Subject: Rail-mounted arc welding robot for our yard workshops

Hello,

We run welding workshops on contract in our customers' yards and build the equipment for them ourselves. We need a rail-mounted arc welding robot with work tables and an operator's console. We expect to set up 40 a year, move them when a contract ends, and service them with our own fitters.

The work is steel frames up to 3.0 x 1.8 m, 1.4 m high and 1 t. Two are set up side by side, so that the overhead crane loads one while the other is welded. The torch should reach the whole table top, at table level. Some frames overhang the side away from the rail by up to 0.9 m, and those ends are welded too. Our clamps fit 22 mm T-slots to DIN 650. The robot should get from the middle of one table to the middle of the other in 10 s, and come back to a taught point within 0.5 mm.

We weld MIG at up to 500 A, water-cooled. Torch and sensors weigh up to 5 kg and need a flange to ISO 9409-1-40-4-M6. Wire comes on 15 kg S 300 spools, or in 100 kg drums for long runs. Our offline software handles eight axes and no more. The supply is three-phase 400 V.

The halls give us 10 m along the rail and 5.2 m of height. Their concrete floors are up to 10 mm out of level. The yard cranes lift 4 t, and nothing on the truck may be wider than 2.4 m. Expect spatter and grinding dust all day. If the power fails, nothing may sink onto the work or a fitter.

Please send us a proposal.

Regards,
Head of Workshops

## Design

Distances "out" are from the rail's centre line. Masses are estimates until the first robot is weighed.

**1. A working band 3 m wide**

A 3.0 x 1.8 m frame needs a table of about 3400 x 2100 mm. The near edge is 890 mm out, the far edge 2990, and an overhanging frame ends at 3890. The torch is thus asked to work over 3.0 m, at 300 mm above the floor. The load cases are 5 kg held 100 mm beyond the flange with the arm stretched, the boom's weight on its brake, and an emergency stop of 4 m/s².

**2. A column behind the tables**

An arm standing on the rail would need 3.9 m of reach. A gantry needs a second rail beyond the overhang and a beam over the tables, where the crane works. A travelling column with a one-sided boom leaves the other table open.

**3. Where the arm hangs**

Travel, lift and a six-axis arm use all eight axes, so nothing can slide along the boom. The arm's links are 515 and √(480² + 150²) = 503 mm. At the lowest lift, J2 is 875 mm above the table. With the nozzle plumb, the wrist is 338 mm above the table, so the links reach √(1018² − 537²) = 865 mm. J1's offset of 145 and the torch's 241 make about 1250 mm each way.

That band of 2.5 m is too narrow for both wishes. With J1 over the table's middle, the whole top is reached but only 200 mm of overhang. I put J1 2840 mm out: this gives 1100 mm of overhang and gives up the strip nearest the rail.

**4. A carriage that wants to tip**

About the front rail, the boom with its wire and feeder, and the arm, pull with (360 kg x 1.55 m + 50 kg x 2.57 m) x 9.81 = 6.7 kN m. Column and carriage hold back about 2.6. Wheels on plain rails would lift, so two size 45 profile rails, 550 mm apart, hold the carriage down; the rear pair of blocks pulls about 7.5 kN. The track is anchored to the floor.

**5. Closed boxes against twist**

In an emergency stop, boom and arm twist the column with (360 kg x 1.75 m + 50 kg x 2.75 m) x 4 m/s² = 3.1 kN m. The closed box of 10 to 15 mm plate has J = 4A²/Σ(s/t) ≈ 1.5 x 10⁹ mm⁴, so this twist moves the arm by only about 0.2 mm. Without its back plate it would be an open channel, which is far softer in twist. The column is 755 mm deep at the foot and 465 at the top, because tilt low down moves the arm most. The boom is a box of 8 mm plate, 590 mm deep at the root and 355 at the tip.

**6. Force and torque, axis by axis**

| Axis | Needs | Rated |
|---|---|---|
| Travel | 2.1 t x 1.5 m/s² = 3.2 kN | 4.5 kN |
| Lift | 550 kg with saddle and drive = 5.4 kN | 8 kN |
| J1 | 20 kg m² x 8 rad/s² = 160 N m | 215 N m |
| J2 | (20 kg x 0.54 m + 5 kg x 1.23 m) x 9.81 = 166 N m | 215 N m |
| J3 | about 64 N m | 87 N m |
| J4, J5 | about 12 N m | 22, 16 N m |
| J6 | 5 kg, 100 mm off axis = 5 N m | 10 N m |

- Travel and lift each have a 3 kW servo and a 75 mm pinion on module 3 racks. Travel gives 9.5 N m x 20 / 0.0375 m = 5.1 kN before losses. The lift's gearbox allows 300 N m / 0.0375 m = 8 kN, so no counterweight is needed.
- About the lift rails, boom and arm pull with 6.1 kN m. Over blocks 440 mm apart on two rails, that loads each block with 7 kN.
- J1 to J4 and J6 have a frameless motor and a hollow strain wave reducer in one turned housing. J5's motor lies across the forearm and drives by belt, which keeps the wrist slim.
- Friction carries the torque. At J1 and J2, twelve M5 12.9 screws hold 12 x 10.9 kN x 0.15 x 0.036 m = 706 N m, against a peak of 450. Pins only clock the parts.

**7. Tables that pass the load to the floor**

Folded ribs stand on the floor under tops of slotted cast iron, at most 800 mm apart. A quarter of a 1 t frame at mid-span, spread over 300 mm of the 17 mm slot floor, gives 34 MPa. Each top is three plates that meet inside slots.

Two bolts like the track's at each end level a table; without them, 3 t would have to be levelled by packing alone. Held by its ends, the table sags by up to 3 mm. So packing is driven in under the ribs until the top is straight, and stays there to pass the load to the floor.

**8. Wire, lines and dust**

- Spool and feeder ride on the boom, so the torch hose stays short. A drum stands on the carriage.
- The track chain bends at R105 and carries mains and welding return as single cores up to 12.5 mm thick. The lift chain bends at R175 for a 16 mm welding lead.
- The arm's harness runs through its hollow shafts. The torch hose hangs from a balancer and slides through a ring on the elbow.
- Bellows cover the lift guides, the blocks have wipers, and caps close the castings.

**Making 40 a year**

- Track, column, boom and table frames: S235 and S355, laser-cut, bent or sawn, then welded. Track, column and boom are stress-relieved before their seats are milled, because welding moves them.
- Base and five arm links: A356, sand-cast round cores, milled at the joints. Their hollow, curved shapes suit casting, and 40 sets don't justify a die.
- Motor housings and rotor shafts: turned, with the bearing and motor seats in line.
- Covers, cable tubes and bushes: PA12, printed without tools.
- Bought: guides, racks, gearboxes, motors, reducers, brakes, encoders, chains, bellows, and welding and control equipment.

**Assembly and service**

1. Level and anchor the track, and pack its feet. Fit rails, racks and blocks.
2. Lower the carriage with its drive, and lay the track chain. A jack screw sets the pinion's mesh from above.
3. Bolt on the column with 16 M20 screws, then fit the saddle and set its mesh.
4. Bolt the boom on over the lift drive. An opening in its underside lets the motor out later.
5. Build each joint drive on the bench. Press pins into bare links, never into a reducer. Build the arm from base to wrist and hang it.
6. Add torch, bellows, lift chain and welding equipment, level the tables on their bolts and pack their ribs, set the console, then test the limits slowly and calibrate.

**Check against the brief**

- 40 a year: met; no process above needs a larger run.
- Two frames, 1 t, 22 mm slots: met; 3.0 m frames stand 1.02 m apart, and the tops bear 34 MPa, or up to about 60 with the same load on the middle plate's free edge, against about 100 for even EN-GJL-150 this thick.
- Loading one table while the other is welded: not shown. The site's guard stops every drive, so it needs a zone for each table, with safe limits on travel and swivel and a screen against the arc. None of this is in the model yet.
- Frames 1.4 m high: missed in part. With the boom up and forearm level, the nozzle passes 1.64 m above the table. The camera hangs beside the arm's base, higher than J2's housing. Farther down, beside the links, it would have to stay above the frame, and the torch would reach down only to about 0.5 m above the table. As it is, J2's housing has to stay above the frame, and the torch reaches down to 1400 + 82 − 1018 − 338 = 126 mm above the table, where the arm has room to hang. Seams below that are missed. Whether the camera sees the seams from its place, at least 1035 mm above the table, is to be tested.
- Whole table top: missed. The torch reaches 1.4 m of the 2.1 m width, and 1.2 m at the far left end. A 1.8 m frame is within reach if set 0.5 m over the far edge. The camera's post ends 73 mm above J2's housing, so that the arm passes under it to the left table's outer end, which a longer post would shade; whether the torch hose passes too is to be tested. Can you keep every seam out of the 0.7 m nearest the rail, 0.9 m at the far left end, or shall we offer a longer arm with stronger drives? With 1.5 m each way it would take up 9.7 + 2 x 0.25 = 10.2 m of your 10 m hall, so it must be kept from stretching out at the ends of travel.
- Overhang of 0.9 m: met in part, at table level for frames up to about 0.9 m high that leave room for the arm, down to the wrist 338 mm above the seam. The end of a centred frame needs 1154 mm of the 1250. The links then reach out by 768 mm, so J2 can be √(1018² − 768²) + 338 = 1006 mm above the table, and the underside of its housing 924. Over taller frames this housing keeps the boom too high for the lowest seams.
- Table to table: met for the travel alone, 4020 mm in 8.4 s, once the torch is clear of the frames; raising the boom by more than 0.4 m first takes it past 10 s. But the boom stands above a tall frame anyway, so the arm can lift the torch: with both links level, the nozzle hangs about 270 mm below J2, whose housing reaches 82 mm down, and the boom need rise by only about 0.2 m. That takes 0.2 / 0.25 = 0.8 s, J2's quarter turn at 150°/s meanwhile about 0.9 s, and coming down as much again, so the whole change takes 10.2 s: missed over tall frames. At 0.55 m/s, which the travel motor allows, it would take 9.5 s; the stopping distance must be worked out for that, and the change tested with the torch hose on.
- Within 0.5 mm: to be tested. Rack and gearbox give about 0.13 mm of play in travel. The track's feet are soft until packed.
- 5 kg, tool flange, wire spools, eight axes, 400 V: met.
- Wire drums: missed; the drum has its place on the carriage, but there is no liner from it to the feeder yet. One must hang from the two free balancers on the boom's masts, as the wire would turn too many corners by the lift chain; whether it follows the full lift of 1.55 m is to be tested.
- 500 A, water-cooled: to be tested. Power source and torch are rated for it, but the return's three 35 mm² cores then carry 4.8 A/mm², and their heat must be checked.
- Hall: met; 8.65 m long with the arm at rest, 9.7 m with it stretched out at both ends of travel, and 4.64 m high with the boom up.
- Floor: met; the bolts of track, tables and console lift 15 mm, and the floor is up to 10 mm out. The tables are packed under their ribs as well.
- Crane and truck: met in mass and width; a table is the heaviest lift at about 3 t, and the widest at 2.1 m. Track, column and tables still need lifting points, and the boom a second one on top.
- Service by your own fitters: to be tried on the first robot.
- Spatter and dust: missed at the track, whose rails and racks lie open but for the blocks' wipers; they need covers. The rest is to be tested.
- Power failure: met for a lost supply; the lift brake holds 16 N m x 40 / 0.0375 m = 17 kN against 5.4, and each arm brake holds at least twice its joint's load, J2's 5 N m x 120 = 600 N m against 166. The locking bolt only secures a standing boom. It won't catch one after a gear or pinion breaks, so fitters must lock or prop the boom first. A brake on a lift rail must catch the boom when it outruns its drive; its force and room have to be worked out.
- Castings: small voids are possible in base, shoulder and table tops; the first ones are to be cut open.

The model that follows still lacks the rail brake, the guard's two zones, the track's covers, the lifting points named above and the drum's liner. We won't release it without the first four and your answer on the strip nearest the rail. The liner can follow, but before your first robot is delivered.

design.py (build123d, millimetres) builds the pieces and their assembly, and ends with product, the parts list, where each made piece names the folder of its shop programs. Its other words: bodies: what moves as one, the first standing still; joins: how the copies of a body hold; joints: a tree, each at 0 in the pose drawn; stops: copies that meet at the end of a range; couples: gears, screws, belts and cables; cables: drawn only; order: each copy with the way it comes from, and how far; show: about six seconds of the product at work; stands: false if it is held, hung or bolted down; mounted: what a wall, door or bench holds; slings: cloth or cord fast to two bodies; yearly: how many are made in a year; spec: the ratings, loads, sizes and flows of such a product; drives: what moves each axis; tools: tool points with their payload. Part 1 of 5:

FILE: design.py
"""Travelling-column arc welding robot: floor track, lift column, boom and an inverted six-axis arm, with two slotted tables and a console."""

import functools
import math
from bisect import bisect
from collections import defaultdict
from contextlib import contextmanager
from dataclasses import dataclass
from itertools import accumulate

from build123d import *


X, Y, Z = Vector(1, 0, 0), Vector(0, 1, 0), Vector(0, 0, 1)
PITCH = {2.5: 0.45, 3: 0.5, 4: 0.7, 5: 0.8, 6: 1, 8: 1.25, 10: 1.5, 12: 1.75, 16: 2, 20: 2.5}  # ISO metric coarse threads
FINE = {12: 1, 20: 1.5, 22: 1, 24: 1.5}  # pitches of the fine threads
CLEAR = {2.5: 2.7, 3: 3.4, 4: 4.5, 5: 5.5, 6: 6.6, 8: 9, 10: 11, 12: 13.5, 16: 17.5, 20: 22}  # ISO 273 clearance holes
HEAD = {2.5: 4.5, 3: 5.5, 4: 7, 5: 8.5, 6: 10, 8: 13, 10: 16, 12: 18, 16: 24, 20: 30}  # ISO 4762 heads
KEY = {2.5: 2, 3: 2.5, 4: 3, 5: 4, 6: 5, 8: 6, 10: 8, 12: 10, 16: 14, 20: 17}
BUTTON = {3: (5.7, 1.65, 2), 4: (7.6, 2.2, 2.5), 5: (9.5, 2.75, 3)}  # ISO 7380: head, height, key
BOND = 0.04  # play of a bonded seat
SLIP = 0.03  # play of a pilot
SLIDE = 0.16  # play of a drive in its casting
PRESS = 0.02  # interference of a pressed seat
PRINTED = 0.3  # play of a sintered piece
PIN_L = {3: 8, 4: 10, 5: 12, 16: 30}  # ISO 2338 dowels and diamond pins, half in each piece
DIAMOND_LAND, DIAMOND_FLANK = 0.25, 30  # a diamond pin's head: width of its lands, in diameters, and angle of its flanks
KNOCK_OUT = CLEAR[6]  # behind a large dowel; it also holds the plate on the mill


def ring(d, count, start=0, centre=(0, 0)):
    """Points on a bolt circle."""
    turns = [math.radians(start + 360 * k / count) for k in range(count)]
    return [(centre[0] + d / 2 * math.cos(a), centre[1] + d / 2 * math.sin(a)) for a in turns]


def row(pitch, count, centre=0):
    return [centre + pitch * (k - (count - 1) / 2) for k in range(count)]


def grid(xs, ys):
    return [(x, y) for x in xs for y in ys]


def at(origin=(0, 0, 0), x=X, z=Z):
    return Plane(origin, x_dir=x, z_dir=z).location


# Racks, pinions and profile rails, to their catalogue sizes
MODULE, PINION_TEETH, RACK_TEETH, RACK_W, RACK_BACK = 3, 25, 108, 29, 26
TOOTH_PITCH = math.pi * MODULE
RACK_L = RACK_TEETH * TOOTH_PITCH
PINION_R = MODULE * PINION_TEETH / 2
RACK_HOLES, RACK_HOLE_Y, RACK_SINK = row(RACK_L / 8, 8, RACK_L / 2), -17, 9
HALF = 4 * RACK_L  # one length of rail beam
BAY = 2 * RACK_L  # one length of travel rail and of its seat


@dataclass(frozen=True)
class Guide:
    """A profile rail (length, width, height, screws) and its block (height over the seat, width, length, screw pattern)."""

    length: float
    width: float
    height: float
    pitch: float
    count: int
    screw: int
    sink: float
    top: float
    block_w: float
    body_w: float
    block_l: float
    along: float
    across: float

    @property
    def holes(self):
        return row(self.pitch, self.count)

    @property
    def block_holes(self):
        return grid(row(self.along, 2), row(self.across, 2))


TRAVEL_GUIDE = Guide(BAY, 45, 38, 105, 20, 12, 17, 60, 86, 86, 171, 80, 60)
LIFT_GUIDE = Guide(2320, 34, 29, 80, 29, 8, 12, 48, 100, 68, 138, 62, 82)
BLOCK_THREAD, BLOCK_SINK = 18, 11

SEAT_BAR, SEAT_T, LEDGE = 30, 25, 3  # rails and travel racks are set against a ledge
PAD_PLATE, PAD_T, GRIND = 25, 23, 0.3

# Track
TRACK_L, TRACK_W, TRACK_H = 8200, 800, 210
FOOT_T, FLOOR_T, SIDE_T, SIDE_LIP = 25, 15, 8, 65
FLOOR_Z = FOOT_T + FLOOR_T
FLOOR_W = TRACK_W - 2 * SIDE_T
END_FOOT_X, END_FOOT_W, ANCHOR_Y, ANCHOR_D, ANCHOR_LIFT = 4040, 220, 450, 24, 15
SLEEPER_XS, SLEEPER_W = row(1350, 5), 150
PORT_X, FLOOR_PORT, SIDE_PORT = 1735, 110, 70
NOTCH_X, NOTCH_W, NOTCH_H = 3700, 100, 45
END_BAR = (25, 35)
BEAM, BEAM_WALL, RAIL_Y = 90, 6, 275
SEAT_Z = FLOOR_Z + BEAM + SEAT_T
REAR_SEAT, FRONT_SEAT = (-50, 50), (-55, 85)  # edges, from the rail's middle
RACK_Y = -193  # pitch line of the travel racks
TRAVEL = (-3700, 2800)
STOP_Y, STOP_W, STOP_H, STOP_T = -135, 100, 100, 25
TRAVEL_BUFFER, LIFT_BUFFER = (80, 80, 12, 18), (63, 50, 10, 11)  # diameter, height, stud and its length

# Limit switches pass over their cams, so that nothing strikes them
TAB_REACH, TAB_T, CAM = 32, 12, (160, 25, 12)
SWITCH_NOSE, SWITCH_TAIL, SWITCH_GAP = 13, 22, 3
TAB_OFF = CAM[2] + SWITCH_GAP + SWITCH_NOSE
TRAVEL_LEAD, LIFT_LEAD = 100, 40  # they trip so far before the buffers touch; the brakes need 61 and 19

# Terminals, on faces that are left bare: screw, palm with its toothed washer, barrel
EARTH_LUG, RETURN_LUG, DRIVE_LUG = (6, 2, 6), (10, 6, 17), (3, 0.8, 2.6)
TRACK_EARTH, COLUMN_EARTH, BOOM_EARTH = (1920, 20), (250, 440), (-2520, 2610)
RETURN_XS, RETURN_Z = row(1600, 3), 160

# Energy chains
CHAIN_W, CHAIN_H, CHAIN_WALL, CHAIN_LINK = 120, 40, 1.5, 70
CLIP_L, CLIP_BASE, CLIP_FOOT = 60, 10, 4
CLIP_HOLES = grid([0], row(70, 2))
TRACK_CHAIN_Y, TRACK_CHAIN_END, TRACK_CHAIN_LOOP = 150, 1420, -1790
BED_W, BED_START, GUARD_R, CHAIN_GUIDE = 130, -3960, 125, (100, 4)
BED_L = TRACK_CHAIN_END - CLIP_L - 5 - BED_START

# Carriage
CARRIAGE_X, CARRIAGE_W, CARRIAGE_T = (100, 1020), 820, 35 - 2 * GRIND
CARRIAGE_Z = SEAT_Z + TRAVEL_GUIDE.top
DECK_Z = CARRIAGE_Z + CARRIAGE_T
TRAVEL_BLOCKS = grid((190, 930), (-RAIL_Y, RAIL_Y))
TRAVEL_DRIVE = (260, RACK_Y + PINION_R)
LUG_T, LUG_H, BUFFER_DROP = 40, 155, 115
CABLE_PORT, SMALL_PORT, CARRIAGE_PORT = 100, 60, (305, 40)
TRACK_CLIP_X = CARRIAGE_X[0] + CLIP_L / 2
TRACK_CHAIN_ZS = [z + CLIP_BASE + CHAIN_H / 2 for z in (FLOOR_Z, DECK_Z)]  # middles of its two runs
HAT_X, HAT_Y, HAT_FOOT, HAT_T, SHELF_Z = (135, 360), 235, 65, 5, 590
HAT_HOLES = grid((190, 320), (-RAIL_Y, RAIL_Y))
HAT_VENTS, HAT_VENT_D = grid([305], row(70, 2, 440)), 12
DRUM_SHELF, DRUM_SHELF_T = (60, 450, -260, 200), 10
DRUM_AT, DRUM_D, DRUM_H, DRUM_HOOD_H = (260, -55), 340, 480, 210
PEG, PEG_H, DRUM_PEGS = 25, 55, [(85, -130), (200, -240), (200, 135)]

# Servo drive of travel and lift; z runs from the gearbox's face toward the motor
DRIVE_PLATE, DRIVE_PLATE_T = (220, 140), 15
DRIVE_HOLES, DRIVE_WINDOW, MESH_TAKE_UP, WASHER = grid(row(180, 2), row(50, 2)), 130, 4, (10.5, 25, 4)
JACK_LUG, JACK_Y, JACK_L = (40, 16, 24), 78, 35  # a screw in it pushes the pinion into mesh, and backs it there
GEARBOX_D, GEARBOX_L, GEARBOX_PILOT, GEARBOX_SHAFT, GEARBOX_REACH = 120, 135, 90, 32, 58
GEARBOX_HOLES, SERVO_HOLES = ring(108, 4, 45), ring(145, 4, 45)
SERVO_W, SERVO_L, SERVO_PILOT, SERVO_SHAFT, SERVO_FLANGE = 130, 225, 110, 22, 12
CLAMP_D, CLAMP_Z, CLAMP_X = 58, GEARBOX_L - 20, 19  # the input hub's slit collar
KEY_W, KEY_H, KEY_L, KEY_SUNK = 10, 8, 25, 5  # DIN 6885
SHRINK = 0.04  # the pinion is shrunk on
TRAVEL_RATIO, LIFT_RATIO = 20, 40

# Column
COLUMN_X, COLUMN_W, COLUMN_FRONT, COLUMN_TOP = 670, 430, -390, 4290
COLUMN_DEEP = (755, 465)  # at the foot and at the top
BASE_T, FRONT_T, WALL_T, BACK_T, TOP_T = PAD_T, 15, 12, 10, 12
COLUMN_Z = DECK_Z + BASE_T
COLUMN_H = COLUMN_TOP - TOP_T - COLUMN_Z
COLUMN_LEAN = math.atan((COLUMN_DEEP[0] - COLUMN_DEEP[1]) / COLUMN_H)
COLUMN_IN = COLUMN_W - 2 * WALL_T
COLUMN_RIGHT = COLUMN_X + COLUMN_W / 2
COLUMN_FOOT_W = 610
COLUMN_BOLTS = grid(row(520, 2), row(90, 8, 20))
COLUMN_DOWELS, DOWEL_D, DOWEL_L, DOWEL_SUNK = [(-260, -380), (260, 380)], 14, 32, 20
GUSSET_YS, GUSSET = row(180, 4, -70), (80, 125)
GLAND_YS, GLAND_Z, GLAND_D = row(70, 3, -118), 403, 32
EXIT_Y, EXIT_Z = -240, 2720
BACK_PORT = (55, 180)  # for welding lead and hoses
CABINET_AT, CABINET, RADIATOR_AT, RADIATOR = (-80, 1570), (280, 800, 200), (-80, 780), (280, 300, 100)  # on the back
EAR_H, EAR_T = 26, 4  # of a case that hangs on a wall
DIAPHRAGM_ZS = (1200, 2300, 3400)
LIFT_RAIL_XS, LIFT_SEAT_W, LIFT_MID = row(260, 2, COLUMN_X), 50, 2580
STRIP_BAR, STRIP_T, RACK_SEAT_W = 15, 12, 40
LIFT_RACK_X = COLUMN_X - PINION_R
LADDER_X, LADDER_W, LADDER_T, LADDER_PITCH, LADDER_RUNGS = COLUMN_X + 68, 50, 20, 60, 28
LIFT = (-1050, 500)
BELLOWS_W, BELLOWS_FRONT, BELLOWS_BACK, BELLOWS_BOTTOM, BELLOWS_TOP = 490, -485, -400, 1330, 4370
CLOTH, COLLAR, FRAME_T = 1, 24, 12
PLEAT, PLEAT_OPEN = 24, 22  # width of cloth from crease to crease, and its height when drawn right out
FRAME_SCREW_Y = -435
LIFT_BUFFER_AT, LIFT_STOP, LIFT_SWITCH_Z = (2, -425), (60, 30, 65), 60
LIFT_CHAIN_X, LIFT_CHAIN_YS, LIFT_CHAIN_TOP = 1005, (-635, -245), 4085
LIFT_CHAIN_ENDS = (3760, 2840)  # the first rides with the saddle, the second is fixed to the column
BRACKET_T, CHAIN_ARM_X, CHAIN_ARM_Z = 6, 923, (3825, 3885)
BRACKET_TOE, CHAIN_ARM_END, UPRIGHT = 760, -315, (20, 60)
SHELF_T = 15
SHELF = [(COLUMN_RIGHT, -285), (1590, -285, 10), (1590, 215, 10), (1270, 215, 10), (1270, 630, 10), (690, 630, 10), (690, 370), (COLUMN_RIGHT, 370)]
SHELF_RIB_YS, SHELF_PEGS = (-140, 70), grid((950, 1210, 1440), [-255])
SHELF_FLANGE, SHELF_BOLTS = (-215, 215, -115), grid(row(170, 3, -20), (-35, -90))
CONTROLLER_AT, CONTROLLER = (1090, -45), (350, 390, 130)
WELDER_AT, WELDER = (1465, -10), (200, 420, 375)
COOLER_AT, COOLER = (1090, 250), (170, 150, 220)
GAS_AT, GAS_D, GAS_H = (820, 500), 219, 640
HOOP_X, HOOP_Y, HOOP_W, HOOP_H, HOOP_D, HOOP_R = 1315, 5, 210, 500, 25, 50

# Saddle and boom
SADDLE_Z, SADDLE_H, SADDLE_T, FLANGE_T, FLANGE_W = 2860, 640, PAD_PLATE - 2 * GRIND, PAD_T, 470
SADDLE_Y = COLUMN_FRONT - SEAT_T - LIFT_GUIDE.top
ROOT_Y = SADDLE_Y - SADDLE_T - FLANGE_T
LIFT_BLOCKS = grid(row(260, 2), row(440, 2))
BOOM_BOLTS = grid(row(380, 2), (-270, -170, -70, 70, 170, 270))
BOOM_DOWELS = [(-190, -120), (190, 120)]
BOLT_Z, BOLT_D, BOLT_STROKE = 130, 25, 16  # the locking bolt, above the pinion
LOCK_NOSE, LOCK_FLANGE, LOCK_L, BOLT_HOLES = 38, 10, 105, ring(70, 4)
LOCK_TIP = SADDLE_Y - SADDLE_T - COLUMN_FRONT + LADDER_T + 4
SADDLE_PORT = (92, -133)  # for the limit switches' leads
BOOM_W, BOOM_T, BOOM_TIP, BOOM_BOTTOM = 270, 8, -3090, 2575
BOOM_TOP, BOOM_KINK, BOOM_CREST, BOOM_ROOT_TOP = 2930, -1745, -700, 3165
BOOM_IN = BOOM_W - 2 * BOOM_T
BOOM_LEFT, BOOM_RIGHT = COLUMN_X - BOOM_W / 2, COLUMN_X + BOOM_W / 2
BOOM_PORTS, BOOM_PORT_D = [(-2680, 2720), (-1035, 2720)], 40
FEED_PORT = (-2680, 2860)
BOOM_ENTRY = (75, -615)  # in the top, for the lines from the lift chain
SLOPE_VENT, SLOPE_VENT_D = (80, -1120), 12
JUNCTION_AT, JUNCTION = (-1300, 2760), (160, 140, 70)
BOOM_WEB_YS = (-1900, -2380, -2960)
PAD_Y, PAD_W, PAD_DROP_Y = (-3010, -2360), 290, -2560
PAD_Z = BOOM_BOTTOM - PAD_T
POST, POST_WALL, POST_Y, POST_Z = 70, 6, -2590, (2760, 3350)
POST_X = BOOM_LEFT - POST / 2
ROD_D, ROD_WALL, MAST_TOP, SIDE_ROD_L, SIDE_ROD_Z, CROSS_ROD_L = 22, 2, 3920, 790, 3215, 235
EYE_Y, BALANCER_Y = -2460, -3000
ROOT_MAST_X, ROOT_MAST_H, ROOT_MAST_ARM, ROD_R = 490, 590, 100, 45
SPOOL_D, SPOOL_W, SPOOL_BORE, SPOOL_Z, SPOOL_GAP = 300, 103, 50.5, 2965, 20
FEEDER_Z, FEEDER = 3160, (120, 140, 175)
FEEDER_RECESS, WIRE_H = (100, 30, 10), 66  # the wire runs straight through, at this height
VALVE_BOX, VALVE_Z, VALVE_FOOT = (100, 80, 180), 3260, 19
HOOD = [(0, 2825), (-115, 2790), (-185, 2670), (-125, 2578)]
HOOD_Y, HOOD_T, HOOD_LIP = (-3080, -2830), 3, 40
HOOD_HOLES = grid(row(80, 3, sum(HOOD_Y) / 2), [HOOD[0][1] + 25])
CAMERA = (200, 70, 70)
CAMERA_HOLES, CAMERA_LEAD = grid(row(64, 2), [0]), (-14, 0)
TUBE_D, TUBE_WALL, TUBE_R = 40, 3, 70
CAMERA_POST = (-2600, 2660, 135, 200)  # where it leaves the boom (y, z), its reach and its drop
CAMERA_ARM = (-900, 2665, 60, 50, 110, 160)  # where it leaves the boom (y, z), first straight, angle, slant, last straight

# Tables; T-slots to DIN 650, size 22
TABLE_L, TABLE_W, TABLE_H, TABLE_TOP_T, TABLE_WALL = 3400, 2100, 300, 55, 10
TABLE_XS, TABLE_Y = row(4020, 2), -1940
SLOT_PITCH, SLOT_W, SLOT_FOOT_W, SLOT_FOOT_H, SLOT_DEEP = 200, 22, 38, 16, 38
END_TOP_W, MID_TOP_W = 1100, 1200  # three plates, which meet inside slots
END_TOP_HOLES, MID_TOP_HOLES, TABLE_SCREW_YS = (200, 1000), (300, 900), row(1600, 2)
TABLE_FRAME_H = TABLE_H - TABLE_TOP_T
RIB_T, RIB_LIP, RIB_OFFSET = 8, 100, 65
TABLE_FOOT, TABLE_BOLT = (95, 140), (50, 970)  # a foot's size, and its bolt's place: out from the table's end, and from its middle

# Console
CONSOLE_AT, CONSOLE_W, CONSOLE_T = (2930, 1200, 0), 430, 2
CONSOLE = [(0, 0), (0, 670), (210, 670), (260, 1010), (420, 1010), (420, 0)]
SCREEN, SCREEN_CUT = (340, 270, 10), (290, 220)
SCREEN_HOLES = grid(row(314, 2), row(244, 2))
DOOR, DOOR_Z, CONSOLE_BACK_T, CONSOLE_GLAND_Z = (370, 880), 520, 4, 55
CONSOLE_ANCHORS = grid(row(270, 2), (60, 360))
DOOR_HOLES = grid(row(345, 2), row(420, 3))
STOP_BUTTON_AT = (330, 880)

# Arm
ARM_Y = -2840
SHOULDER_X, SHOULDER_DROP, UPPER_ARM_L, ELBOW_DROP, FOREARM_L = 145, 104, 515, 150, 480
J1_SEAT_Z = 2352
ARM_SIDE = 68  # from the arm's middle plane to the output faces of J2 and J3
RECESS, CAN_FLANGE, STOCK, DRAFT = 2, 5, 2.5, math.tan(math.radians(1.5))
BASE_R, BASE_FLANGE, BASE_FLANGE_T, BASE_PLUG_Y, BASE_PLUG_Z = 116, 270, 18, 123, -48
BASE_BOLTS = grid(row(220, 2), row(220, 2))
BASE_DOWELS = [(-115, -75), (115, 75)]
PLUG_FLANGE, PLUG_CUT, PLUG_H, PLUG_HOLES = (140, 43), (112, 35), 85, grid(row(130, 2), row(32, 2))  # EN 175301-801 housing, size 24B
SHOULDER_R, SHOULDER_BACK, BOWL_H = 82, -58, 80
UPPER_ARM_T, UPPER_ARM_FLOOR = 58, 12
ELBOW_R, ELBOW_BACK, ROLL_R, ROLL_SEAT, ROLL_BACK, HORN_Y = 66, -60, 52, 155, -55, -125
ROLL_FLANGE_D, ROLL_FLANGE_T, ROLL_SPIGOT, FOREARM_FLANGE_T = 92, 12, 56, 13
ROLL_HOLES, ROLL_DOWEL, FOREARM_PORT = ring(82, 6), ring(82, 1, 30), 48
CHEEK_Y, CHEEK_T, BELT_CENTRES, CHEEK_TAIL, CHEEK_RS = 48, 10, 120, 155, (38, 46)
CHEEK_HOLES = grid((-160, -135, -111), row(60, 2))  # from J5
CHEEK_DOWELS = [(-147.5, 30), (-123, -30)]
CHEEK_CABLE_X, CHEEK_EARTH = -162, (-176, 14)
BELT_COVER_H, BELT_COVER_HOLES = 38, [(-186.5, 0), (-60, 36.5), (-60, -36.5), (39.5, 0)]
BELT_PITCH, BELT_W, MOTOR_TEETH, WRIST_TEETH = 3, 9, 24, 36  # HTD 3M
BELT_TAKE_UP = 2
BRIDGE_POSTS, BRIDGE_Z, BRIDGE_LEAD_Z = [(-85, 0), (-50, 0)], (30, 44.5), 41  # the bridge that carries J6's lead over the pulley
WRIST_SERVO_W, WRIST_SERVO_L, WRIST_SERVO_PILOT, WRIST_SERVO_HOLES = 40, 102, 30, ring(46, 4, 45)
WRIST_SOCKET_ZS, WRIST_SOCKET_H = (-58, -82), 8
WRIST_R, WRIST_BACK, WRIST_FLOOR, TWIST_SEAT, TWIST_R = 40, 38, 9, 88, 37.5
TOOL_FLANGE_D, TOOL_FLANGE_T, TOOL_PILOT, TOOL_HOLES, TOOL_DOWEL = 50, 12, 25, ring(40, 4, 45), (20, 0)  # ISO 9409-1-40-4-M6
INSULATOR_D, INSULATOR_T, INSULATOR_FLOOR = 68, 18, 9
SENSOR_D, SENSOR_L, SENSOR_HOLES, SENSOR_DOWEL = 76, 45, ring(40, 4), [(-28, 0)]
TORCH_HOLDER, TORCH_SLANT, TORCH_TAIL = 100, 30, 70  # the torch lies slanted in its holder, so that the hose enters in line, beside the wrist
TORCH_NECK = (50, (22, 100), 80)
BOARD_D, BOARD_BORE, BOARD_T, BOARD_POST, BOARD_HOLES = 60, 24, 1.6, 8, ring(42, 3, 60)
HARNESS_PLUG, BRAKE_PLUG, ENCODER_PLUG, POWER_PLUG, MOTOR_PLUG = (17, 0), (24.5, -24), (23.5, 264), (16.5, 120), (24.5, 120)  # on the board: radius, angle
TWIST_PLUG = (22, 20, 9)
CAP_T, COVER_WALL, ENCODER_L, ROTOR_FLAT = 5, 3, 10, 0.7
CAPS = {"large": (114, 92), "medium": (96, 74), "small": (76, 56)}  # outside, spigot
COVERS = {"shoulder": (112, 112, 132), "elbow": (96, 102, 114)}  # diameter, length, screw circle


@dataclass(frozen=True)
class Reducer:
    """A hollow strain wave unit. z runs toward the output, from the flange's seat."""

    size: int
    ratio: int
    flange: float
    flange_t: float
    circle: float
    count: int
    screw: int
    body: float
    depth: float
    out_z: float
    out_d: float
    out_circle: float
    bore: float
    in_d: float
    in_z: float
    in_circle: float
    in_screw: int
    grams: tuple

    @property
    def holes(self):
        return ring(self.circle, self.count, 180 / self.count)

    @property
    def out_holes(self):
        return ring(self.out_circle, self.count, 180 / self.count)

    @property
    def pin(self):
        return ring(self.circle, 1, 180)

    @property
    def out_pin(self):
        return ring(self.out_circle, 1)

    @property
    def out_thread(self):
        return min(3 * self.screw, self.out_z - 4)

    @property
    def in_thread(self):
        return -self.depth - self.in_z - 0.5

    @property
    def in_holes(self):
        return ring(self.in_circle, 6)


@dataclass(frozen=True)
class Drive:
    """A joint's drive: reducer, frameless motor, rear bearing (bore, outside, width), brake and encoder in one housing."""

    gear: Reducer
    stator: float
    stack: float
    winding: float
    gap: float
    hub: float
    bell: float
    can: float
    bearing: tuple
    hollow: float
    tube: float
    brake: float
    brake_l: float
    brake_circle: float
    brake_screw: int
    hub_screw: int
    watts: int
    torque: float
    holds: float

    @property
    def stack_z(self):
        return self.gear.in_z - 2.5

    @property
    def hub_z(self):
        return self.gear.in_z - self.hub_screw + self.gear.in_thread - 1

    @property
    def wall_z(self):
        return self.stack_z - self.stack - self.winding - 3

    @property
    def back_z(self):
        return self.wall_z - self.bearing[2] - 3

    @property
    def encoder_z(self):
        return self.back_z - self.brake_l

    @property
    def end_z(self):
        return self.encoder_z - ENCODER_L

    @property
    def lead_z(self):
        return self.wall_z + 3.5

    @property
    def earth_r(self):
        return self.can / 2 - 2.8

    @property
    def earth_face(self):
        return at((0, -self.earth_r, self.back_z + 3.5), -Z, -Y)

    @property
    def flat_x(self):
        return self.bearing[0] / 2 - ROTOR_FLAT

    @property
    def brake_holes(self):
        return ring(self.brake_circle, 3)


# The arm's drives
LARGE = Drive(Reducer(32, 120, 147, 11, 132, 12, 5, 115, 32.5, 25, 97, 72, 36, 54, -39.5, 45, 4, (3150, 980, 230)), 85, 23, 5.5, 63, 52, 121, 93, (30, 42, 7), 24, 22, 72, 24, 63, 4, 30, 750, 2.4, 5)
MEDIUM = Drive(Reducer(25, 100, 115, 9, 102, 12, 4, 90, 27.5, 21, 76, 57, 29, 42, -33.5, 35.5, 3, (1500, 460, 140)), 70, 18, 5, 51, 42, 95, 77, (25, 37, 7), 20, 18, 62, 20, 54, 3, 25, 400, 1.25, 2)
SMALL = Drive(Reducer(17, 80, 84, 7, 74, 12, 3, 64, 28.5, 20, 54, 40, 19, 32, -35.5, 25, 3, (700, 220, 100)), 50, 14, 4, 37, 30, 68, 56, (17, 26, 5), 13, 11, 50, 16, 42, 3, 25, 100, 0.42, 0.6)
TWIST = Drive(Reducer(14, 100, 72, 6, 64, 8, 3, 52, 10, 12, 44, 34, 11, 27, -16, 20.5, 3, (240, 80, 40)), 50, 8, 4, 37, 30, 57, 56, (12, 21, 5), 8, 0, 50, 16, 42, 3, 16, 80, 0.25, 0.6)
BEND = Reducer(17, 50, 84, 6, 74, 8, 3, 62, 10, 12, 54, 40, 14, 30, -16, 22, 3, (340, 110, 50))
BASE_H = PAD_Z - J1_SEAT_Z - CAN_FLANGE
SHOULDER_Z = J1_SEAT_Z - LARGE.gear.out_z + RECESS
SHOULDER_FRONT = ARM_SIDE - LARGE.gear.out_z - CAN_FLANGE
ELBOW_FRONT = ARM_SIDE - MEDIUM.gear.out_z - CAN_FLANGE
FOREARM_ROOT = ROLL_SEAT + SMALL.gear.out_z - RECESS + ROLL_FLANGE_T
WRIST_X = FOREARM_L - FOREARM_ROOT
WRIST_FRONT = BEND.out_z - RECESS - CHEEK_Y
BEND_TUBE, SLEEVE_WALL, SLEEVE_COLLAR = 12, 1.2, 2
RING_T, FLANGE_PIN_SUNK = 4, 6
UPPER_ARM_EARTH = (-4, 21)

# Links' sections: x along, y0 to y1 across, z0 to z1 in the mould's pull, fullness, parting
UPPER_ARM_ROWS = [(-78, -78, 78, 3, 55, 5, 29), (12, -77, 77, 3, 55, 5, 29), (70, -60, 60, 3, 55, 5, 29), (130, -50, 50, 3, 55, 4.5, 29), (260, -46, 46, 3, 55, 4.5, 29),
                  (400, -44, 44, 3, 55, 4.5, 29), (460, -52, 52, 3, 55, 5, 29), (503, -61, 61, 3, 55, 5, 29), (577, -62, 62, 3, 55, 5, 29)]
SHOULDER_NECK_ROWS = [(20, 8, 64, -35, 35, 3, 0), (65, 10, 80, -35, 35, 3, 0), (120, 28, 140, -34, 34, 3, 0)]
ELBOW_NECK_ROWS = [(25, -54, 54, -38, 38, 3, 0), (75, -44, 46, -37, 37, 3, 0), (110, -44, 60, -38, 38, 3, 0), (148, -46, 92, -40, 40, 3, 0)]
FOREARM_ROWS = [(4, -33, 33, -33, 33, 2, 0), (50, -33, 33, -33, 33, 2.2, 0), (90, -36, 38, -36, 36, 2.5, 0), (145, -44, 65, -45, 45, 4, 0), (180, -44, 67, -46, 46, 4, 0), (226, -44, 67, -44, 44, 4, 0)]


# ---------------------------------------------------------------- sketches and features


def outline(*corners):
    """A face in XY through corners (x, y), or (x, y, radius) where they are rounded."""
    face = Face(Wire.make_polygon([Vector(c[0], c[1]) for c in corners]))
    for x, y, radius in (c for c in corners if len(c) > 2):
        face = face.fillet_2d(radius, [face.vertices().sort_by_distance((x, y, 0))[0]])
    return face if face.normal_at().Z > 0 else -face


def oblong(x0, x1, y0, y1, radius=0):
    return outline(*((x, y, radius) if radius else (x, y) for x, y in ((x0, y0), (x1, y0), (x1, y1), (x0, y1))))


def centred(width, height, radius=0):
    return oblong(-width / 2, width / 2, -height / 2, height / 2, radius)


def lobes(x0, r0, x1, r1):
    """The face round two circles on the x axis."""
    sine = (r0 - r1) / (x1 - x0)
    a, b = Vector(x0 + r0 * sine, r0 * math.sqrt(1 - sine**2)), Vector(x1 + r1 * sine, r1 * math.sqrt(1 - sine**2))
    c, d = Vector(b.X, -b.Y), Vector(a.X, -a.Y)
    return Face(Wire([Edge.make_three_point_arc(a, (x0 - r0, 0), d), Edge.make_line(d, c), Edge.make_three_point_arc(c, (x1 + r1, 0), b), Edge.make_line(b, a)]))


def folded(points, thick, radius):
    """The section of a bent sheet that lies to the left of a line through points."""
    p = [Vector(*q) for q in points]
    ways = [(b - a).normalized() for a, b in zip(p, p[1:])]
    near, far = [], []
    for k, q in enumerate(p):
        before, after = ways[max(k - 1, 0)], ways[min(k, len(ways) - 1)]
        inner = q + Z.cross(before + after) * (thick / (1 + before.dot(after)))
        turn = before.cross(after).Z
        near.append((q.X, q.Y, radius + thick * (turn > 0)) if turn else (q.X, q.Y))
        far.append((inner.X, inner.Y, radius + thick * (turn < 0)) if turn else (inner.X, inner.Y))
    return outline(*near, *far[::-1])


def turn(*profile, place=Location(), mode=Mode.ADD):
    """Revolves corners (radius, z) or (radius, z, fillet) about z."""
    revolve(place * (Plane.XZ * outline(*profile)), Axis(place.position, Plane(place).z_dir), mode=mode)


def rod(d, z0, z1, points=((0, 0),), place=Location(), mode=Mode.ADD):
    with Locations(*(place * Location((x, y, min(z0, z1))) for x, y in points)):
        Cylinder(d / 2, abs(z1 - z0), align=(Align.CENTER, Align.CENTER, Align.MIN), mode=mode)


def drill(d, z0, z1, points=((0, 0),), place=Location()):
    rod(d, z0, z1, points, place, Mode.SUBTRACT)


def tap(d, depth, points, place):
    """Blind tapped holes down from a face, with the tap drill's run-out."""
    drill(d, 0, -depth, points, place)
    drill(d - PITCH[d], 0, -depth - 2 * PITCH[d], points, place)


def ream(d, points, place):
    """Blind holes for dowels, down from a face."""
    drill(d, 0, -PIN_L[d] / 2 - 1, points, place)


def pin_seat(d, points, place):
    """Blind holes down from a face, on whose floors diamond pins are pressed home."""
    drill(d, 0, -PIN_L[d] / 2, points, place)


def dowel_seats(d, depth, thick, points, place):
    """Reamed holes down from a plate's face, with a knock-out hole behind each."""
    for p in points:
        turn((0, 0), (d / 2, 0), (d / 2, -depth), (KNOCK_OUT / 2, 0.3 * (KNOCK_OUT - d) - depth), (KNOCK_OUT / 2, -thick), (0, -thick), place=place * Location(p), mode=Mode.SUBTRACT)


def from_below(points):
    return [(x, -y) for x, y in points]


def sink(screw, top, depth, points):
    """Counterbored holes for ISO 4762 screws, through a piece that stands on z = 0."""
    drill(CLEAR[screw], 0, top, points)
    drill(HEAD[screw] + (2 if screw > 8 else 1), top - depth, top, points)


def slot(points, wide, stretch, thick, angle=0):
    """Short slots through a plate that stands on z = 0."""
    for x, y in points:
        window(Location((x, y, 0), (0, 0, angle)) * lobes(-stretch / 2, wide / 2, stretch / 2, wide / 2), 0, thick)


def prism(face, z0, z1, place=Location(), mode=Mode.ADD):
    extrude(place * Location((0, 0, z0)) * face, z1 - z0, dir=Plane(place).z_dir, mode=mode)


def window(face, z0, z1, place=Location()):
    prism(face, z0, z1, place, Mode.SUBTRACT)


def shifted(points, x, y):
    return [(a + x, b + y) for a, b in points]


def bent_line(*moves):
    """A centre line in XY from the origin along x: a length, or (angle, radius) for a bend to the left."""
    here, way, edges = Vector(), X, []
    for move in moves:
        if isinstance(move, tuple):
            angle, radius = move
            spoke = Z.cross(way) * math.copysign(radius, -angle)
            middle, end = (here - spoke + spoke.rotate(Axis.Z, a) for a in (angle / 2, angle))
            edges.append(Edge.make_three_point_arc(here, middle, end))
            way = way.rotate(Axis.Z, angle)
        else:
            end = here + way * move
            edges.append(Edge.make_line(here, end))
        here = end
    return Wire(edges)


def bent_tube(d, wall, moves):
    with BuildPart() as tube:
        with BuildSketch(Plane.YZ):
            Circle(d / 2)
            Circle(d / 2 - wall, mode=Mode.SUBTRACT)
        sweep(path=bent_line(*moves))
    return tube.part


def sawn_tube(d, wall, length):
    with BuildPart() as tube:
        rod(d, 0, length)
        drill(d - 2 * wall, 0, length)
    return tube.part


def flat(face, thick):
    """A plain piece of plate or flat bar."""
    with BuildPart() as plate:
        prism(face, 0, thick)
    return plate.part


# ---------------------------------------------------------------- lofted bodies


def section(x, y0, y1, z0, z1, n, mid, slope, side):
    """The outline across X at x: y0 to y1 wide at height mid, z0 to z1 high. n: 2 an ellipse, 3 full, 6 nearly square; (above, below) if they differ. Both halves lean in from mid by slope, the draft."""
    y, half, edges = (y0 + y1) / 2, (y1 - y0) / 2, []
    for high, power in zip((z1 - mid, z0 - mid), n if isinstance(n, tuple) else (n, n)):
        if abs(high) < 1e-6:
            edges.append(Edge.make_line((x, y1, mid), (x, y0, mid)))
            continue
        lean = min(slope * abs(high), 0.6 * half)
        turns = [k * math.pi / 400 for k in range(401)]
        rise = [abs(math.sin(t)) ** (2 / power) if 0 < k < 400 else 0 for k, t in enumerate(turns)]
        fine = [Vector(x, y + (half - lean * r) * math.copysign(abs(math.cos(t)) ** (2 / power), math.cos(t)), mid + high * r) for t, r in zip(turns, rise)]
        run = [0, *accumulate((b - a).length for a, b in zip(fine, fine[1:]))]
        spots = [(bisect(run, s := run[-1] * k / 12) - 1, s) for k in range(1, 12)]
        points = [fine[0], *(fine[i] + (fine[i + 1] - fine[i]) * ((s - run[i]) / (run[i + 1] - run[i])) for i, s in spots), fine[-1]]
        ways = [Vector(0, -lean, way * high).normalized() * (run[-1] / 12) for way in (1, -1)]
        edges.append(Edge.make_spline(points, ways, parameters=list(range(13)), scale=False))
    return Wire([edges[side < 0], Edge.make_line((x, y0, mid), (x, y1, mid))] if side else edges)


def rounded(s, depth, how):
    """Rows that close the end s over depth: a "dome", a barrel about "y" or "z" (which narrows at its tip, for draft), or "flat" with an edge of that radius."""
    x, y0, y1, z0, z1, n, mid = s
    y, out = (y0 + y1) / 2, []
    for f in (0.12, 0.2, 0.3, 0.4, 0.5, 0.6, 0.7, 0.8, 0.87, 0.93, 0.97, 0.99, 1):
        fy, fz = {"dome": (f, f), "y": (1, f), "z": (f, 1 - (1 - f) ** 4 * 1.3), "flat": (1, 1)}[how]
        edge = abs(depth) * (1 - f) * (how == "flat")
        out.append((x + depth * (1 - math.sqrt(1 - f * f)), y + (y0 - y) * fy + edge, y + (y1 - y) * fy - edge, mid + (z0 - mid) * fz + edge, mid + (z1 - mid) * fz - edge, n, mid))
    return out


def even(rows):
    """Rows at even steps, on curves that pass through the given ones and never overshoot them: a loft through uneven sections bulges."""
    flat = [(*r[:5], *(r[5] if isinstance(r[5], tuple) else (r[5], r[5])), r[6]) for r in rows]
    steps = [math.hypot(b[0] - a[0], max(abs(v - u) for u, v in zip(a[1:5], b[1:5]))) for a, b in zip(flat, flat[1:])]
    rates = [[(v - u) / h for u, v in zip(a, b)] for a, b, h in zip(flat, flat[1:], steps)]
    slopes = [rates[0], *([2 * p * q / (p + q) if p * q > 0 else 0 for p, q in zip(a, b)] for a, b in zip(rates, rates[1:])), rates[-1]]
    out, count = [], min(max(round(sum(steps) / 15), 20), 40)
    for i in range(count):
        s, k = i * sum(steps) / (count - 1), 0
        while k < len(steps) - 1 and s > steps[k]:
            s, k = s - steps[k], k + 1
        t, h = s / steps[k], steps[k]
        r = [(1 + 2 * t) * (1 - t) ** 2 * a + t * (1 - t) ** 2 * h * p + t * t * (3 - 2 * t) * b + t * t * (t - 1) * h * q for a, b, p, q in zip(flat[k], flat[k + 1], slopes[k], slopes[k + 1])]
        out.append((*r[:5], (r[5], r[6]), r[7]))
    return out


def laid(rows, wall, start, end, past):
    rows = [(*r[:5], r[5] if len(r) > 5 else 2.5, r[6] if len(r) > 6 else (r[3] + r[4]) / 2) for r in rows]
    if wall:
        slope = lambda k, i: (rows[min(k + 1, len(rows) - 1)][i] - rows[max(k - 1, 0)][i]) / (rows[min(k + 1, len(rows) - 1)][0] - rows[max(k - 1, 0)][0])
        rows = [(r[0], *(r[i] + wall * math.hypot(1, slope(k, i)) * (1 if i % 2 else -1) for i in range(1, 5)), *r[5:]) for k, r in enumerate(rows)]
    for way, how in ((1, start), (-1, end)):
        first, rest = (rows[0], rows[1:]) if way > 0 else (rows[-1], rows[-2::-1])
        first = (first[0] + way * (wall if how else -past * bool(wall)), *first[1:])
        rows = ((rounded(first, way * max(how[0] - wall, 1), how[1]) if how else [first]) + rest)[::way]
    return even(rows)


def lofted(rows, wall=0.0, start=None, end=None, side=0, past=1.0, draft=1.5, at=Plane.XY):
    """A smooth solid along X through rows (x, y0, y1, z0, z1, n, mid); n and mid may be left off; mid = z0 (a flat bottom) is for solid bodies with square or dome ends only.
    start, end: (depth, "dome", "y", "z" or "flat") closes that end inside the first or last x, round or with an edge radius, and the next row lies further in than depth; None cuts it square and leaves it open.
    With wall: the room inside, which runs past an open end. side: 1 or -1 gives only what lies above or below mid; a room then reaches 1 past it, so that a half shell is the one less the other. at: where X, Y and Z lie."""
    rows = [(*r[:6], r[6] - side * bool(wall)) for r in laid(rows, wall, start, end, past)]
    near = [(rows[max(k - 1, 0)], rows[min(k + 1, len(rows) - 1)]) for k in range(len(rows))]
    steep = [min(math.hypot(1, max(abs(b[1] - a[1]), abs(b[2] - a[2])) / (b[0] - a[0])), 4) for a, b in near]
    return Solid.make_loft([at * section(*r, math.tan(math.radians(draft)) * s, side) for r, s in zip(rows, steep)])


# ---------------------------------------------------------------- track


def track_foot(wide):
    with BuildPart() as foot:
        prism(centred(wide, 2 * ANCHOR_Y + 90, 10), 0, FOOT_T)
        drill(ANCHOR_D, 0, FOOT_T, grid([0], row(2 * ANCHOR_Y, 2)))
    return foot.part


def make_end_foot():
    return track_foot(END_FOOT_W)


def make_sleeper():
    return track_foot(SLEEPER_W)


def make_track_floor():
    with BuildPart() as floor:
        prism(centred(TRACK_L, FLOOR_W), 0, FLOOR_T)
        drill(FLOOR_PORT, 0, FLOOR_T, [(PORT_X, 0)])
        drill(6, 0, FLOOR_T, shifted(CLIP_HOLES, TRACK_CHAIN_END - CLIP_L / 2, TRACK_CHAIN_Y) + [TRACK_EARTH])
    return floor.part


def track_side():
    """A side of the trough along z; x points out of the track and y up."""
    with BuildPart() as side:
        prism(folded([(0, FOOT_T), (0, TRACK_H), (-SIDE_LIP, TRACK_H)], SIDE_T, 12), -TRACK_L / 2, TRACK_L / 2)
    return side.part


def make_front_side():
    with BuildPart() as side:
        add(track_side())
        drill(SIDE_PORT, -SIDE_T, 0, place=at((0, FLOOR_Z + 40, -PORT_X), Y, X))
    return side.part


def make_rear_side():
    with BuildPart() as side:
        add(track_side())
        window(oblong(-SIDE_LIP, 0, TRACK_H - NOTCH_H, TRACK_H), NOTCH_X - NOTCH_W / 2, NOTCH_X + NOTCH_W / 2)
    return side.part


def make_end_bar():
    return flat(centred(*END_BAR), FLOOR_W)


def make_rail_beam():
    with BuildPart() as beam:
        prism(centred(BEAM, BEAM, 2 * BEAM_WALL), 0, HALF)
        window(centred(BEAM - 2 * BEAM_WALL, BEAM - 2 * BEAM_WALL, BEAM_WALL), 0, HALF)
    return beam.part


REAR_LEDGE = (REAR_SEAT[0], -TRAVEL_GUIDE.width / 2)
FRONT_LEDGE = (TRAVEL_GUIDE.width / 2, RAIL_Y + RACK_Y - RACK_BACK)
LIFT_LEDGE = (-LIFT_SEAT_W / 2, -LIFT_GUIDE.width / 2)


def rail_seat(guide, edges, ledge):
    with BuildPart() as seat:
        prism(oblong(-guide.length / 2, guide.length / 2, *edges), 0, SEAT_T)
        prism(oblong(-guide.length / 2, guide.length / 2, *ledge), SEAT_T, SEAT_T + LEDGE)
        drill(guide.screw, 0, SEAT_T, grid(guide.holes, [0]))
    return seat.part


def rack_holes(count):
    return [start - RACK_L / 2 + x for start in row(RACK_L, count) for x in RACK_HOLES]


def make_rear_seat():
    return rail_seat(TRAVEL_GUIDE, REAR_SEAT, REAR_LEDGE)


def make_front_seat():
    with BuildPart() as seat:
        add(rail_seat(TRAVEL_GUIDE, FRONT_SEAT, FRONT_LEDGE))
        drill(8, 0, SEAT_T, grid(rack_holes(2), [RACK_Y + RACK_HOLE_Y + RAIL_Y]))
    return seat.part


def make_track_stop():
    return flat(outline((-STOP_W / 2, 0), (STOP_W / 2, 0), (STOP_W / 2, STOP_H, 10), (-STOP_W / 2, STOP_H, 10)), STOP_T)


def make_chain_bed():
    return flat(oblong(0, BED_L, -BED_W / 2, BED_W / 2), CLIP_BASE)


def make_chain_guide():  # with the rear beam, it keeps the upper run on the lower where that glides
    return flat(oblong(0, BED_L, 0, CHAIN_GUIDE[0]), CHAIN_GUIDE[1])


GUARD_T, GUARD_LEG = 3, 60


def make_chain_guard():
    with BuildPart() as guard:
        with BuildSketch():
            with BuildLine():
                for r in (GUARD_R, GUARD_R - GUARD_T):
                    Line((GUARD_LEG, -r), (0, -r))
                    ThreePointArc((0, -r), (-r, 0), (0, r))
                    Line((0, r), (GUARD_LEG, r))
                for side in (-1, 1):
                    Line((GUARD_LEG, side * GUARD_R), (GUARD_LEG, side * (GUARD_R - GUARD_T)))
            make_face()
        extrude(amount=BED_W - 20)
    return guard.part


# ---------------------------------------------------------------- bought guides, drives and chains


def rail_section(guide, play):
    w, h = guide.width / 2 + play, guide.height
    half = [(w, -play), (w, 0.45 * h), (w - 4.5, 0.58 * h), (w - 4.5, 0.68 * h), (w, 0.8 * h), (w, h + play - 1.5), (w - 1.5, h + play)]
    return outline(*half, *((-y, z) for y, z in half[::-1]))


def make_rail(guide):
    with BuildPart() as rail:
        prism(rail_section(guide, 0), -guide.length / 2, guide.length / 2, at(x=Y, z=X))
        sink(guide.screw, guide.height, guide.sink, grid(guide.holes, [0]))
    return rail.part


def make_block(guide):
    steel = guide.block_l - 36
    with BuildPart() as block:
        prism(centred(steel, guide.body_w), 9, guide.top)
        prism(centred(steel, guide.block_w), guide.top - 20, guide.top)
        prism(centred(guide.block_l, guide.body_w - 2), 9, guide.top - 2)  # end caps with their wipers
        window(rail_section(guide, 0.08), -guide.block_l, guide.block_l, at(x=Y, z=X))
        drill(10, guide.top, guide.top - BLOCK_THREAD, guide.block_holes)
    return block.part


FLANK, BACKLASH = math.radians(20), 0.1


def make_rack():
    """Teeth toward +y, pitch line on y = 0, a gap at each end."""
    root, tip = (TOOTH_PITCH / 4 + y * math.tan(FLANK) for y in (-1.25 * MODULE, MODULE))
    tooth = [(root, -1.25 * MODULE), (tip, MODULE), (TOOTH_PITCH - tip, MODULE), (TOOTH_PITCH - root, -1.25 * MODULE)]
    teeth = [(k * TOOTH_PITCH + x, y) for k in range(RACK_TEETH) for x, y in tooth]
    with BuildPart() as rack:
        prism(outline((0, -RACK_BACK), (0, -1.25 * MODULE), *teeth, (RACK_L, -1.25 * MODULE), (RACK_L, -RACK_BACK)), 0, RACK_W)
        sink(8, RACK_W, RACK_SINK, grid(RACK_HOLES, [RACK_HOLE_Y]))
    return rack.part


def make_pinion():
    """Involute teeth, one of them along x; DIN 6885 keyway."""
    base = PINION_R * math.cos(FLANK)
    involute = lambda r: math.tan(math.acos(min(base / r, 1))) - math.acos(min(base / r, 1))
    half = lambda r: (TOOTH_PITCH / 2 - BACKLASH) / (2 * PINION_R) + involute(PINION_R) - involute(r)
    radii = [PINION_R - 1.25 * MODULE, base, PINION_R, PINION_R + MODULE]
    with BuildPart() as pinion:
        with BuildSketch(Plane.XY.offset(-GEARBOX_REACH)):
            with BuildLine():
                for k in range(PINION_TEETH):
                    spot = lambda r, side, k=k: Vector(r, 0).rotate(Axis.Z, 360 * k / PINION_TEETH + side * math.degrees(half(r)))
                    for side in (-1, 1):
                        Line(spot(radii[0], side), spot(base, side))
                        ThreePointArc(*(spot(r, side) for r in radii[1:]))
                    Line(spot(radii[3], -1), spot(radii[3], 1))
                    Line(spot(radii[0], 1), spot(radii[0], -1, k + 1))
            make_face()
            Circle((GEARBOX_SHAFT - SHRINK) / 2, mode=Mode.SUBTRACT)
        extrude(amount=RACK_W)
        window(oblong(0, GEARBOX_SHAFT / 2 + 3.3, -KEY_W / 2, KEY_W / 2), -GEARBOX_REACH, 0)
    return pinion.part


def make_key():
    with BuildPart() as key:
        with BuildSketch(Plane((GEARBOX_SHAFT / 2 - KEY_SUNK, 0, RACK_W / 2 - GEARBOX_REACH), Z, X)):
            SlotOverall(KEY_L, KEY_W)
        extrude(amount=KEY_H)
    return key.part


def make_gearbox_housing():
    with BuildPart() as housing:
        turn((0, -4), (GEARBOX_PILOT / 2, -4), (GEARBOX_PILOT / 2, 0), (GEARBOX_D / 2, 0), (GEARBOX_D / 2, GEARBOX_L - 40), (0, GEARBOX_L - 40))
        prism(centred(SERVO_W, SERVO_W, 10), GEARBOX_L - 40, GEARBOX_L)
        drill(GEARBOX_SHAFT + 0.1, -4, 30)
        drill(80.1, 30, 70)
        drill(40.1, 70, GEARBOX_L)
        drill(CLAMP_D + 6, CLAMP_Z - 11, GEARBOX_L)
        drill(13, 0, SERVO_W, [(CLAMP_X, -CLAMP_Z)], at(x=X, z=Y))  # for the key to the clamp screw
        drill(SERVO_PILOT + SLIP, GEARBOX_L - 6, GEARBOX_L)
        drill(8, 0, 17, GEARBOX_HOLES)
        drill(8, GEARBOX_L, GEARBOX_L - 16, SERVO_HOLES)
    return housing.part


def make_gearbox_output():
    with BuildPart() as output:
        rod(GEARBOX_SHAFT, -GEARBOX_REACH, 31)
        rod(80, 30.1, 69.9)  # planet carrier
        add(make_key(), mode=Mode.SUBTRACT)
    return output.part


CLAMP_SCREW = at((CLAMP_X, 0, CLAMP_Z), X, Y)


def make_gearbox_input():
    with BuildPart() as hub:
        rod(40, 70.4, GEARBOX_L - 10)
        rod(CLAMP_D, CLAMP_Z - 10, CLAMP_Z + 10)
        drill(SERVO_SHAFT, GEARBOX_L - 57, GEARBOX_L)
        window(oblong(0, CLAMP_D, -0.75, 0.75), CLAMP_Z - 25, GEARBOX_L)
        for d, start, end in ((6, -CLAMP_D, 0), (CLEAR[6], 0, 6), (11, 6, CLAMP_D)):
            drill(d, start, end, place=CLAMP_SCREW)
    return hub.part

def make_servo_case():
    with BuildPart() as case:
        prism(centred(SERVO_W, SERVO_W, 10), 0, SERVO_FLANGE)
        corner, side = SERVO_W / 2 - 2, SERVO_W / 2 - 37
        prism(outline(*(p for sx, sy in ((1, 1), (-1, 1), (-1, -1), (1, -1)) for p in [(sx * corner, sy * side), (sx * side, sy * corner)][:: sx * sy])), SERVO_FLANGE, SERVO_L - 35)
        rod(96, SERVO_L - 35, SERVO_L)  # encoder cover
        rod(SERVO_PILOT, -5, 0)
        rod(28, corner, corner + 22, [(0, 90), (0, 160)], at(x=X, z=Y) * Rot(0, 0, 180))  # sockets for power with brake, and encoder
        drill(SERVO_SHAFT + 0.1, -5, 20)
        drill(70.6, 20, 150)
        drill(CLEAR[8], 0, SERVO_FLANGE, SERVO_HOLES)
    return case.part


def make_servo_rotor():
    with BuildPart() as rotor:
        rod(SERVO_SHAFT, -55, 21)
        rod(70, 20.1, 149.9)
    return rotor.part


def make_drive_plate():  # its screws pass through wide holes from the motor's side, so the backlash is set with the axis in place
    with BuildPart() as plate:
        prism(centred(*DRIVE_PLATE, 10), 0, DRIVE_PLATE_T)
        drill(GEARBOX_PILOT + SLIP, 0, DRIVE_PLATE_T)
        drill(CLEAR[8], 0, DRIVE_PLATE_T, GEARBOX_HOLES)
        drill(10, 0, DRIVE_PLATE_T, DRIVE_HOLES)
    return plate.part


JACK_AXIS = at((0, 0, JACK_LUG[2] / 2), X, Y)


def make_jack_lug():
    with BuildPart() as lug:
        prism(centred(*JACK_LUG[:2]), 0, JACK_LUG[2])
        drill(8, -JACK_LUG[1], JACK_LUG[1], place=JACK_AXIS)
    return lug.part


def make_washer():
    with BuildPart() as washer:
        rod(WASHER[1], 0, WASHER[2])
        drill(WASHER[0], 0, WASHER[2])
    return washer.part


def energy_chain(first, span, second):
    """Two runs along +x from a half turn about the origin, span apart outside: the first at -y, the second at +y. A slit shows at each link."""
    def band(outer, inner):
        edges = [Edge.make_line((first, -outer), (first, -inner)), Edge.make_line((second, outer), (second, inner))]
        for r in (outer, inner):
            edges += [Edge.make_line((first, -r), (0, -r)), Edge.make_three_point_arc((0, -r), (-r, 0), (0, r)), Edge.make_line((0, r), (second, r))]
        return Face(Wire(edges))

    outer, inner = span / 2, span / 2 - CHAIN_H
    joints = [Location((x, side * (outer - CHAIN_H / 2))) for side, run in ((-1, first), (1, second)) for x in range(0, int(run - CLIP_L), CHAIN_LINK)]
    joints += [Rot(0, 0, a) * Location((0, outer - CHAIN_H / 2)) for a in range(30, 180, 30)]
    with BuildPart() as chain:
        prism(band(outer, inner), -CHAIN_W / 2, CHAIN_W / 2)
        window(band(outer - CHAIN_WALL, inner + CHAIN_WALL), CHAIN_WALL - CHAIN_W / 2, CHAIN_W / 2 - CHAIN_WALL)
        with Locations(*joints):
            Box(4, CHAIN_H + 2, CHAIN_W - 16, mode=Mode.SUBTRACT)
    return chain.part


def make_track_chain():  # as long as the travel needs
    return energy_chain(TRACK_CHAIN_END - TRACK_CHAIN_LOOP, DECK_Z - FLOOR_Z + CHAIN_H, TRACK_CLIP_X + CLIP_L / 2 - TRACK_CHAIN_LOOP)


def make_lift_chain():
    return energy_chain(LIFT_CHAIN_TOP - LIFT_CHAIN_ENDS[0], LIFT_CHAIN_YS[1] - LIFT_CHAIN_YS[0], LIFT_CHAIN_TOP - LIFT_CHAIN_ENDS[1])


def make_chain_clip():
    with BuildPart() as clip:
        prism(centred(CLIP_L, CHAIN_W + 6), 0, CLIP_BASE + CHAIN_H)
        window(centred(CLIP_L, CHAIN_W), CLIP_BASE, CLIP_BASE + CHAIN_H)
        sink(6, CLIP_BASE, CLIP_BASE - CLIP_FOOT, CLIP_HOLES)
    return clip.part


def make_buffer(d, high, stud, length):
    with BuildPart() as buffer:
        turn((0, -length), (stud / 2, -length), (stud / 2, 0), (d / 2, 0), (d / 2 - 2, high, 4), (0, high))
    return buffer.part


def make_limit_switch():  # its thread sets the gap, and its nut locks it
    with BuildPart() as switch:
        rod(12, -SWITCH_TAIL, SWITCH_NOSE)
        with BuildSketch():
            RegularPolygon(8.5, 6, major_radius=False)
        extrude(amount=4)
    return switch.part


def make_switch_tab():
    with BuildPart() as tab:
        prism(outline((-TAB_REACH, -LUG_T / 2), (14, -LUG_T / 2, 5), (14, LUG_T / 2, 5), (-TAB_REACH, LUG_T / 2)), -TAB_T, 0)
        drill(12, -TAB_T, 0)
    return tab.part


def make_limit_cam():
    return flat(centred(*CAM[:2]), CAM[2])


def make_grommet(d):
    r = d / 2
    with BuildPart() as grommet:
        turn((r - 3, -12), (r - 1, -12), (r + 0.3, -10), (r + 0.3, 0), (r + 3, 0), (r + 3, 2, 1), (r - 3, 2, 1))
    return grommet.part


def make_cable_lug(screw, thick, barrel):
    with BuildPart() as lug:
        prism(lobes(0, 1.1 * screw, 2.2 * screw, barrel / 3), 0, thick)
        rod(barrel, 2 * screw, 4 * screw, [(0, barrel / 2 + 0.2)], at(x=Y, z=X))
        drill(CLEAR[screw], 0, thick)
    return lug.part


# ---------------------------------------------------------------- carriage


def make_carriage():
    with BuildPart() as carriage:
        prism(oblong(*CARRIAGE_X, -CARRIAGE_W / 2, CARRIAGE_W / 2, 10), 0, CARRIAGE_T)
        drill(DRIVE_WINDOW, 0, CARRIAGE_T, [TRAVEL_DRIVE])
        drill(SMALL_PORT, 0, CARRIAGE_T, [CARRIAGE_PORT])
        sink(10, CARRIAGE_T, BLOCK_SINK, [p for block in TRAVEL_BLOCKS for p in shifted(TRAVEL_GUIDE.block_holes, *block)])
        drill(20, 0, CARRIAGE_T, shifted(COLUMN_BOLTS, COLUMN_X, 0))
        drill(DOWEL_D, CARRIAGE_T - DOWEL_SUNK, CARRIAGE_T, shifted(COLUMN_DOWELS, COLUMN_X, 0))
        drill(CLEAR[10] + MESH_TAKE_UP, 0, CARRIAGE_T, shifted(DRIVE_HOLES, *TRAVEL_DRIVE))
        drill(8, 0, CARRIAGE_T, HAT_HOLES)
        drill(6, 0, CARRIAGE_T, shifted(CLIP_HOLES, TRACK_CLIP_X, TRACK_CHAIN_Y))
    return carriage.part


def make_buffer_lug():
    with BuildPart() as lug:
        prism(oblong(-STOP_W / 2, STOP_W / 2, -LUG_H, 0), 0, LUG_T)
        tap(TRAVEL_BUFFER[2], TRAVEL_BUFFER[3] + 4, [(0, -BUFFER_DROP)], Location((0, 0, LUG_T)))
    return lug.part


def make_drive_guard():
    high = SHELF_Z - DECK_Z
    with BuildPart() as guard:
        prism(folded([(HAT_Y + HAT_FOOT, HAT_T), (HAT_Y, HAT_T), (HAT_Y, high), (-HAT_Y, high), (-HAT_Y, HAT_T), (-HAT_Y - HAT_FOOT, HAT_T)], HAT_T, 6), *HAT_X, at(x=Y, z=X))
        drill(CLEAR[8], 0, HAT_T, HAT_HOLES)
        drill(HAT_VENT_D, -HAT_T, 0, HAT_VENTS, at((0, -HAT_Y, 0), X, -Y))
    return guard.part


def make_drum_shelf():
    return flat(oblong(*DRUM_SHELF, 20), DRUM_SHELF_T)


def make_peg():
    return flat(centred(PEG, PEG), PEG_H)


def make_wire_drum():
    r = DRUM_D / 2
    with BuildPart() as drum:
        turn((0, 0), (r, 0), (r, 18), (r - 3, 21), (r - 3, DRUM_H - 21), (r, DRUM_H - 18), (r, DRUM_H), (0, DRUM_H))
    return drum.part


def make_drum_hood():
    r = DRUM_D / 2
    with BuildPart() as hood:
        turn((r, -15), (r + 3, -15), (r + 3, 25), (20, DRUM_HOOD_H), (6, DRUM_HOOD_H), (6, DRUM_HOOD_H - 3), (19, DRUM_HOOD_H - 3), (r - 4, 26), (r - 4, 0), (r, 0))
    return hood.part


# ---------------------------------------------------------------- column; the side plates have y at the height above the floor


def column_back(z):
    """The y of the column's back at a height."""
    return COLUMN_FRONT + COLUMN_DEEP[0] - (z - COLUMN_Z) * math.tan(COLUMN_LEAN)


def make_column_foot():
    with BuildPart() as foot:
        prism(centred(COLUMN_FOOT_W, CARRIAGE_W, 10), 0, BASE_T)
        drill(CLEAR[20], 0, BASE_T, COLUMN_BOLTS)
        dowel_seats(DOWEL_D, DOWEL_L - DOWEL_SUNK + 1, BASE_T, from_below(COLUMN_DOWELS), at(z=-Z))
    return foot.part
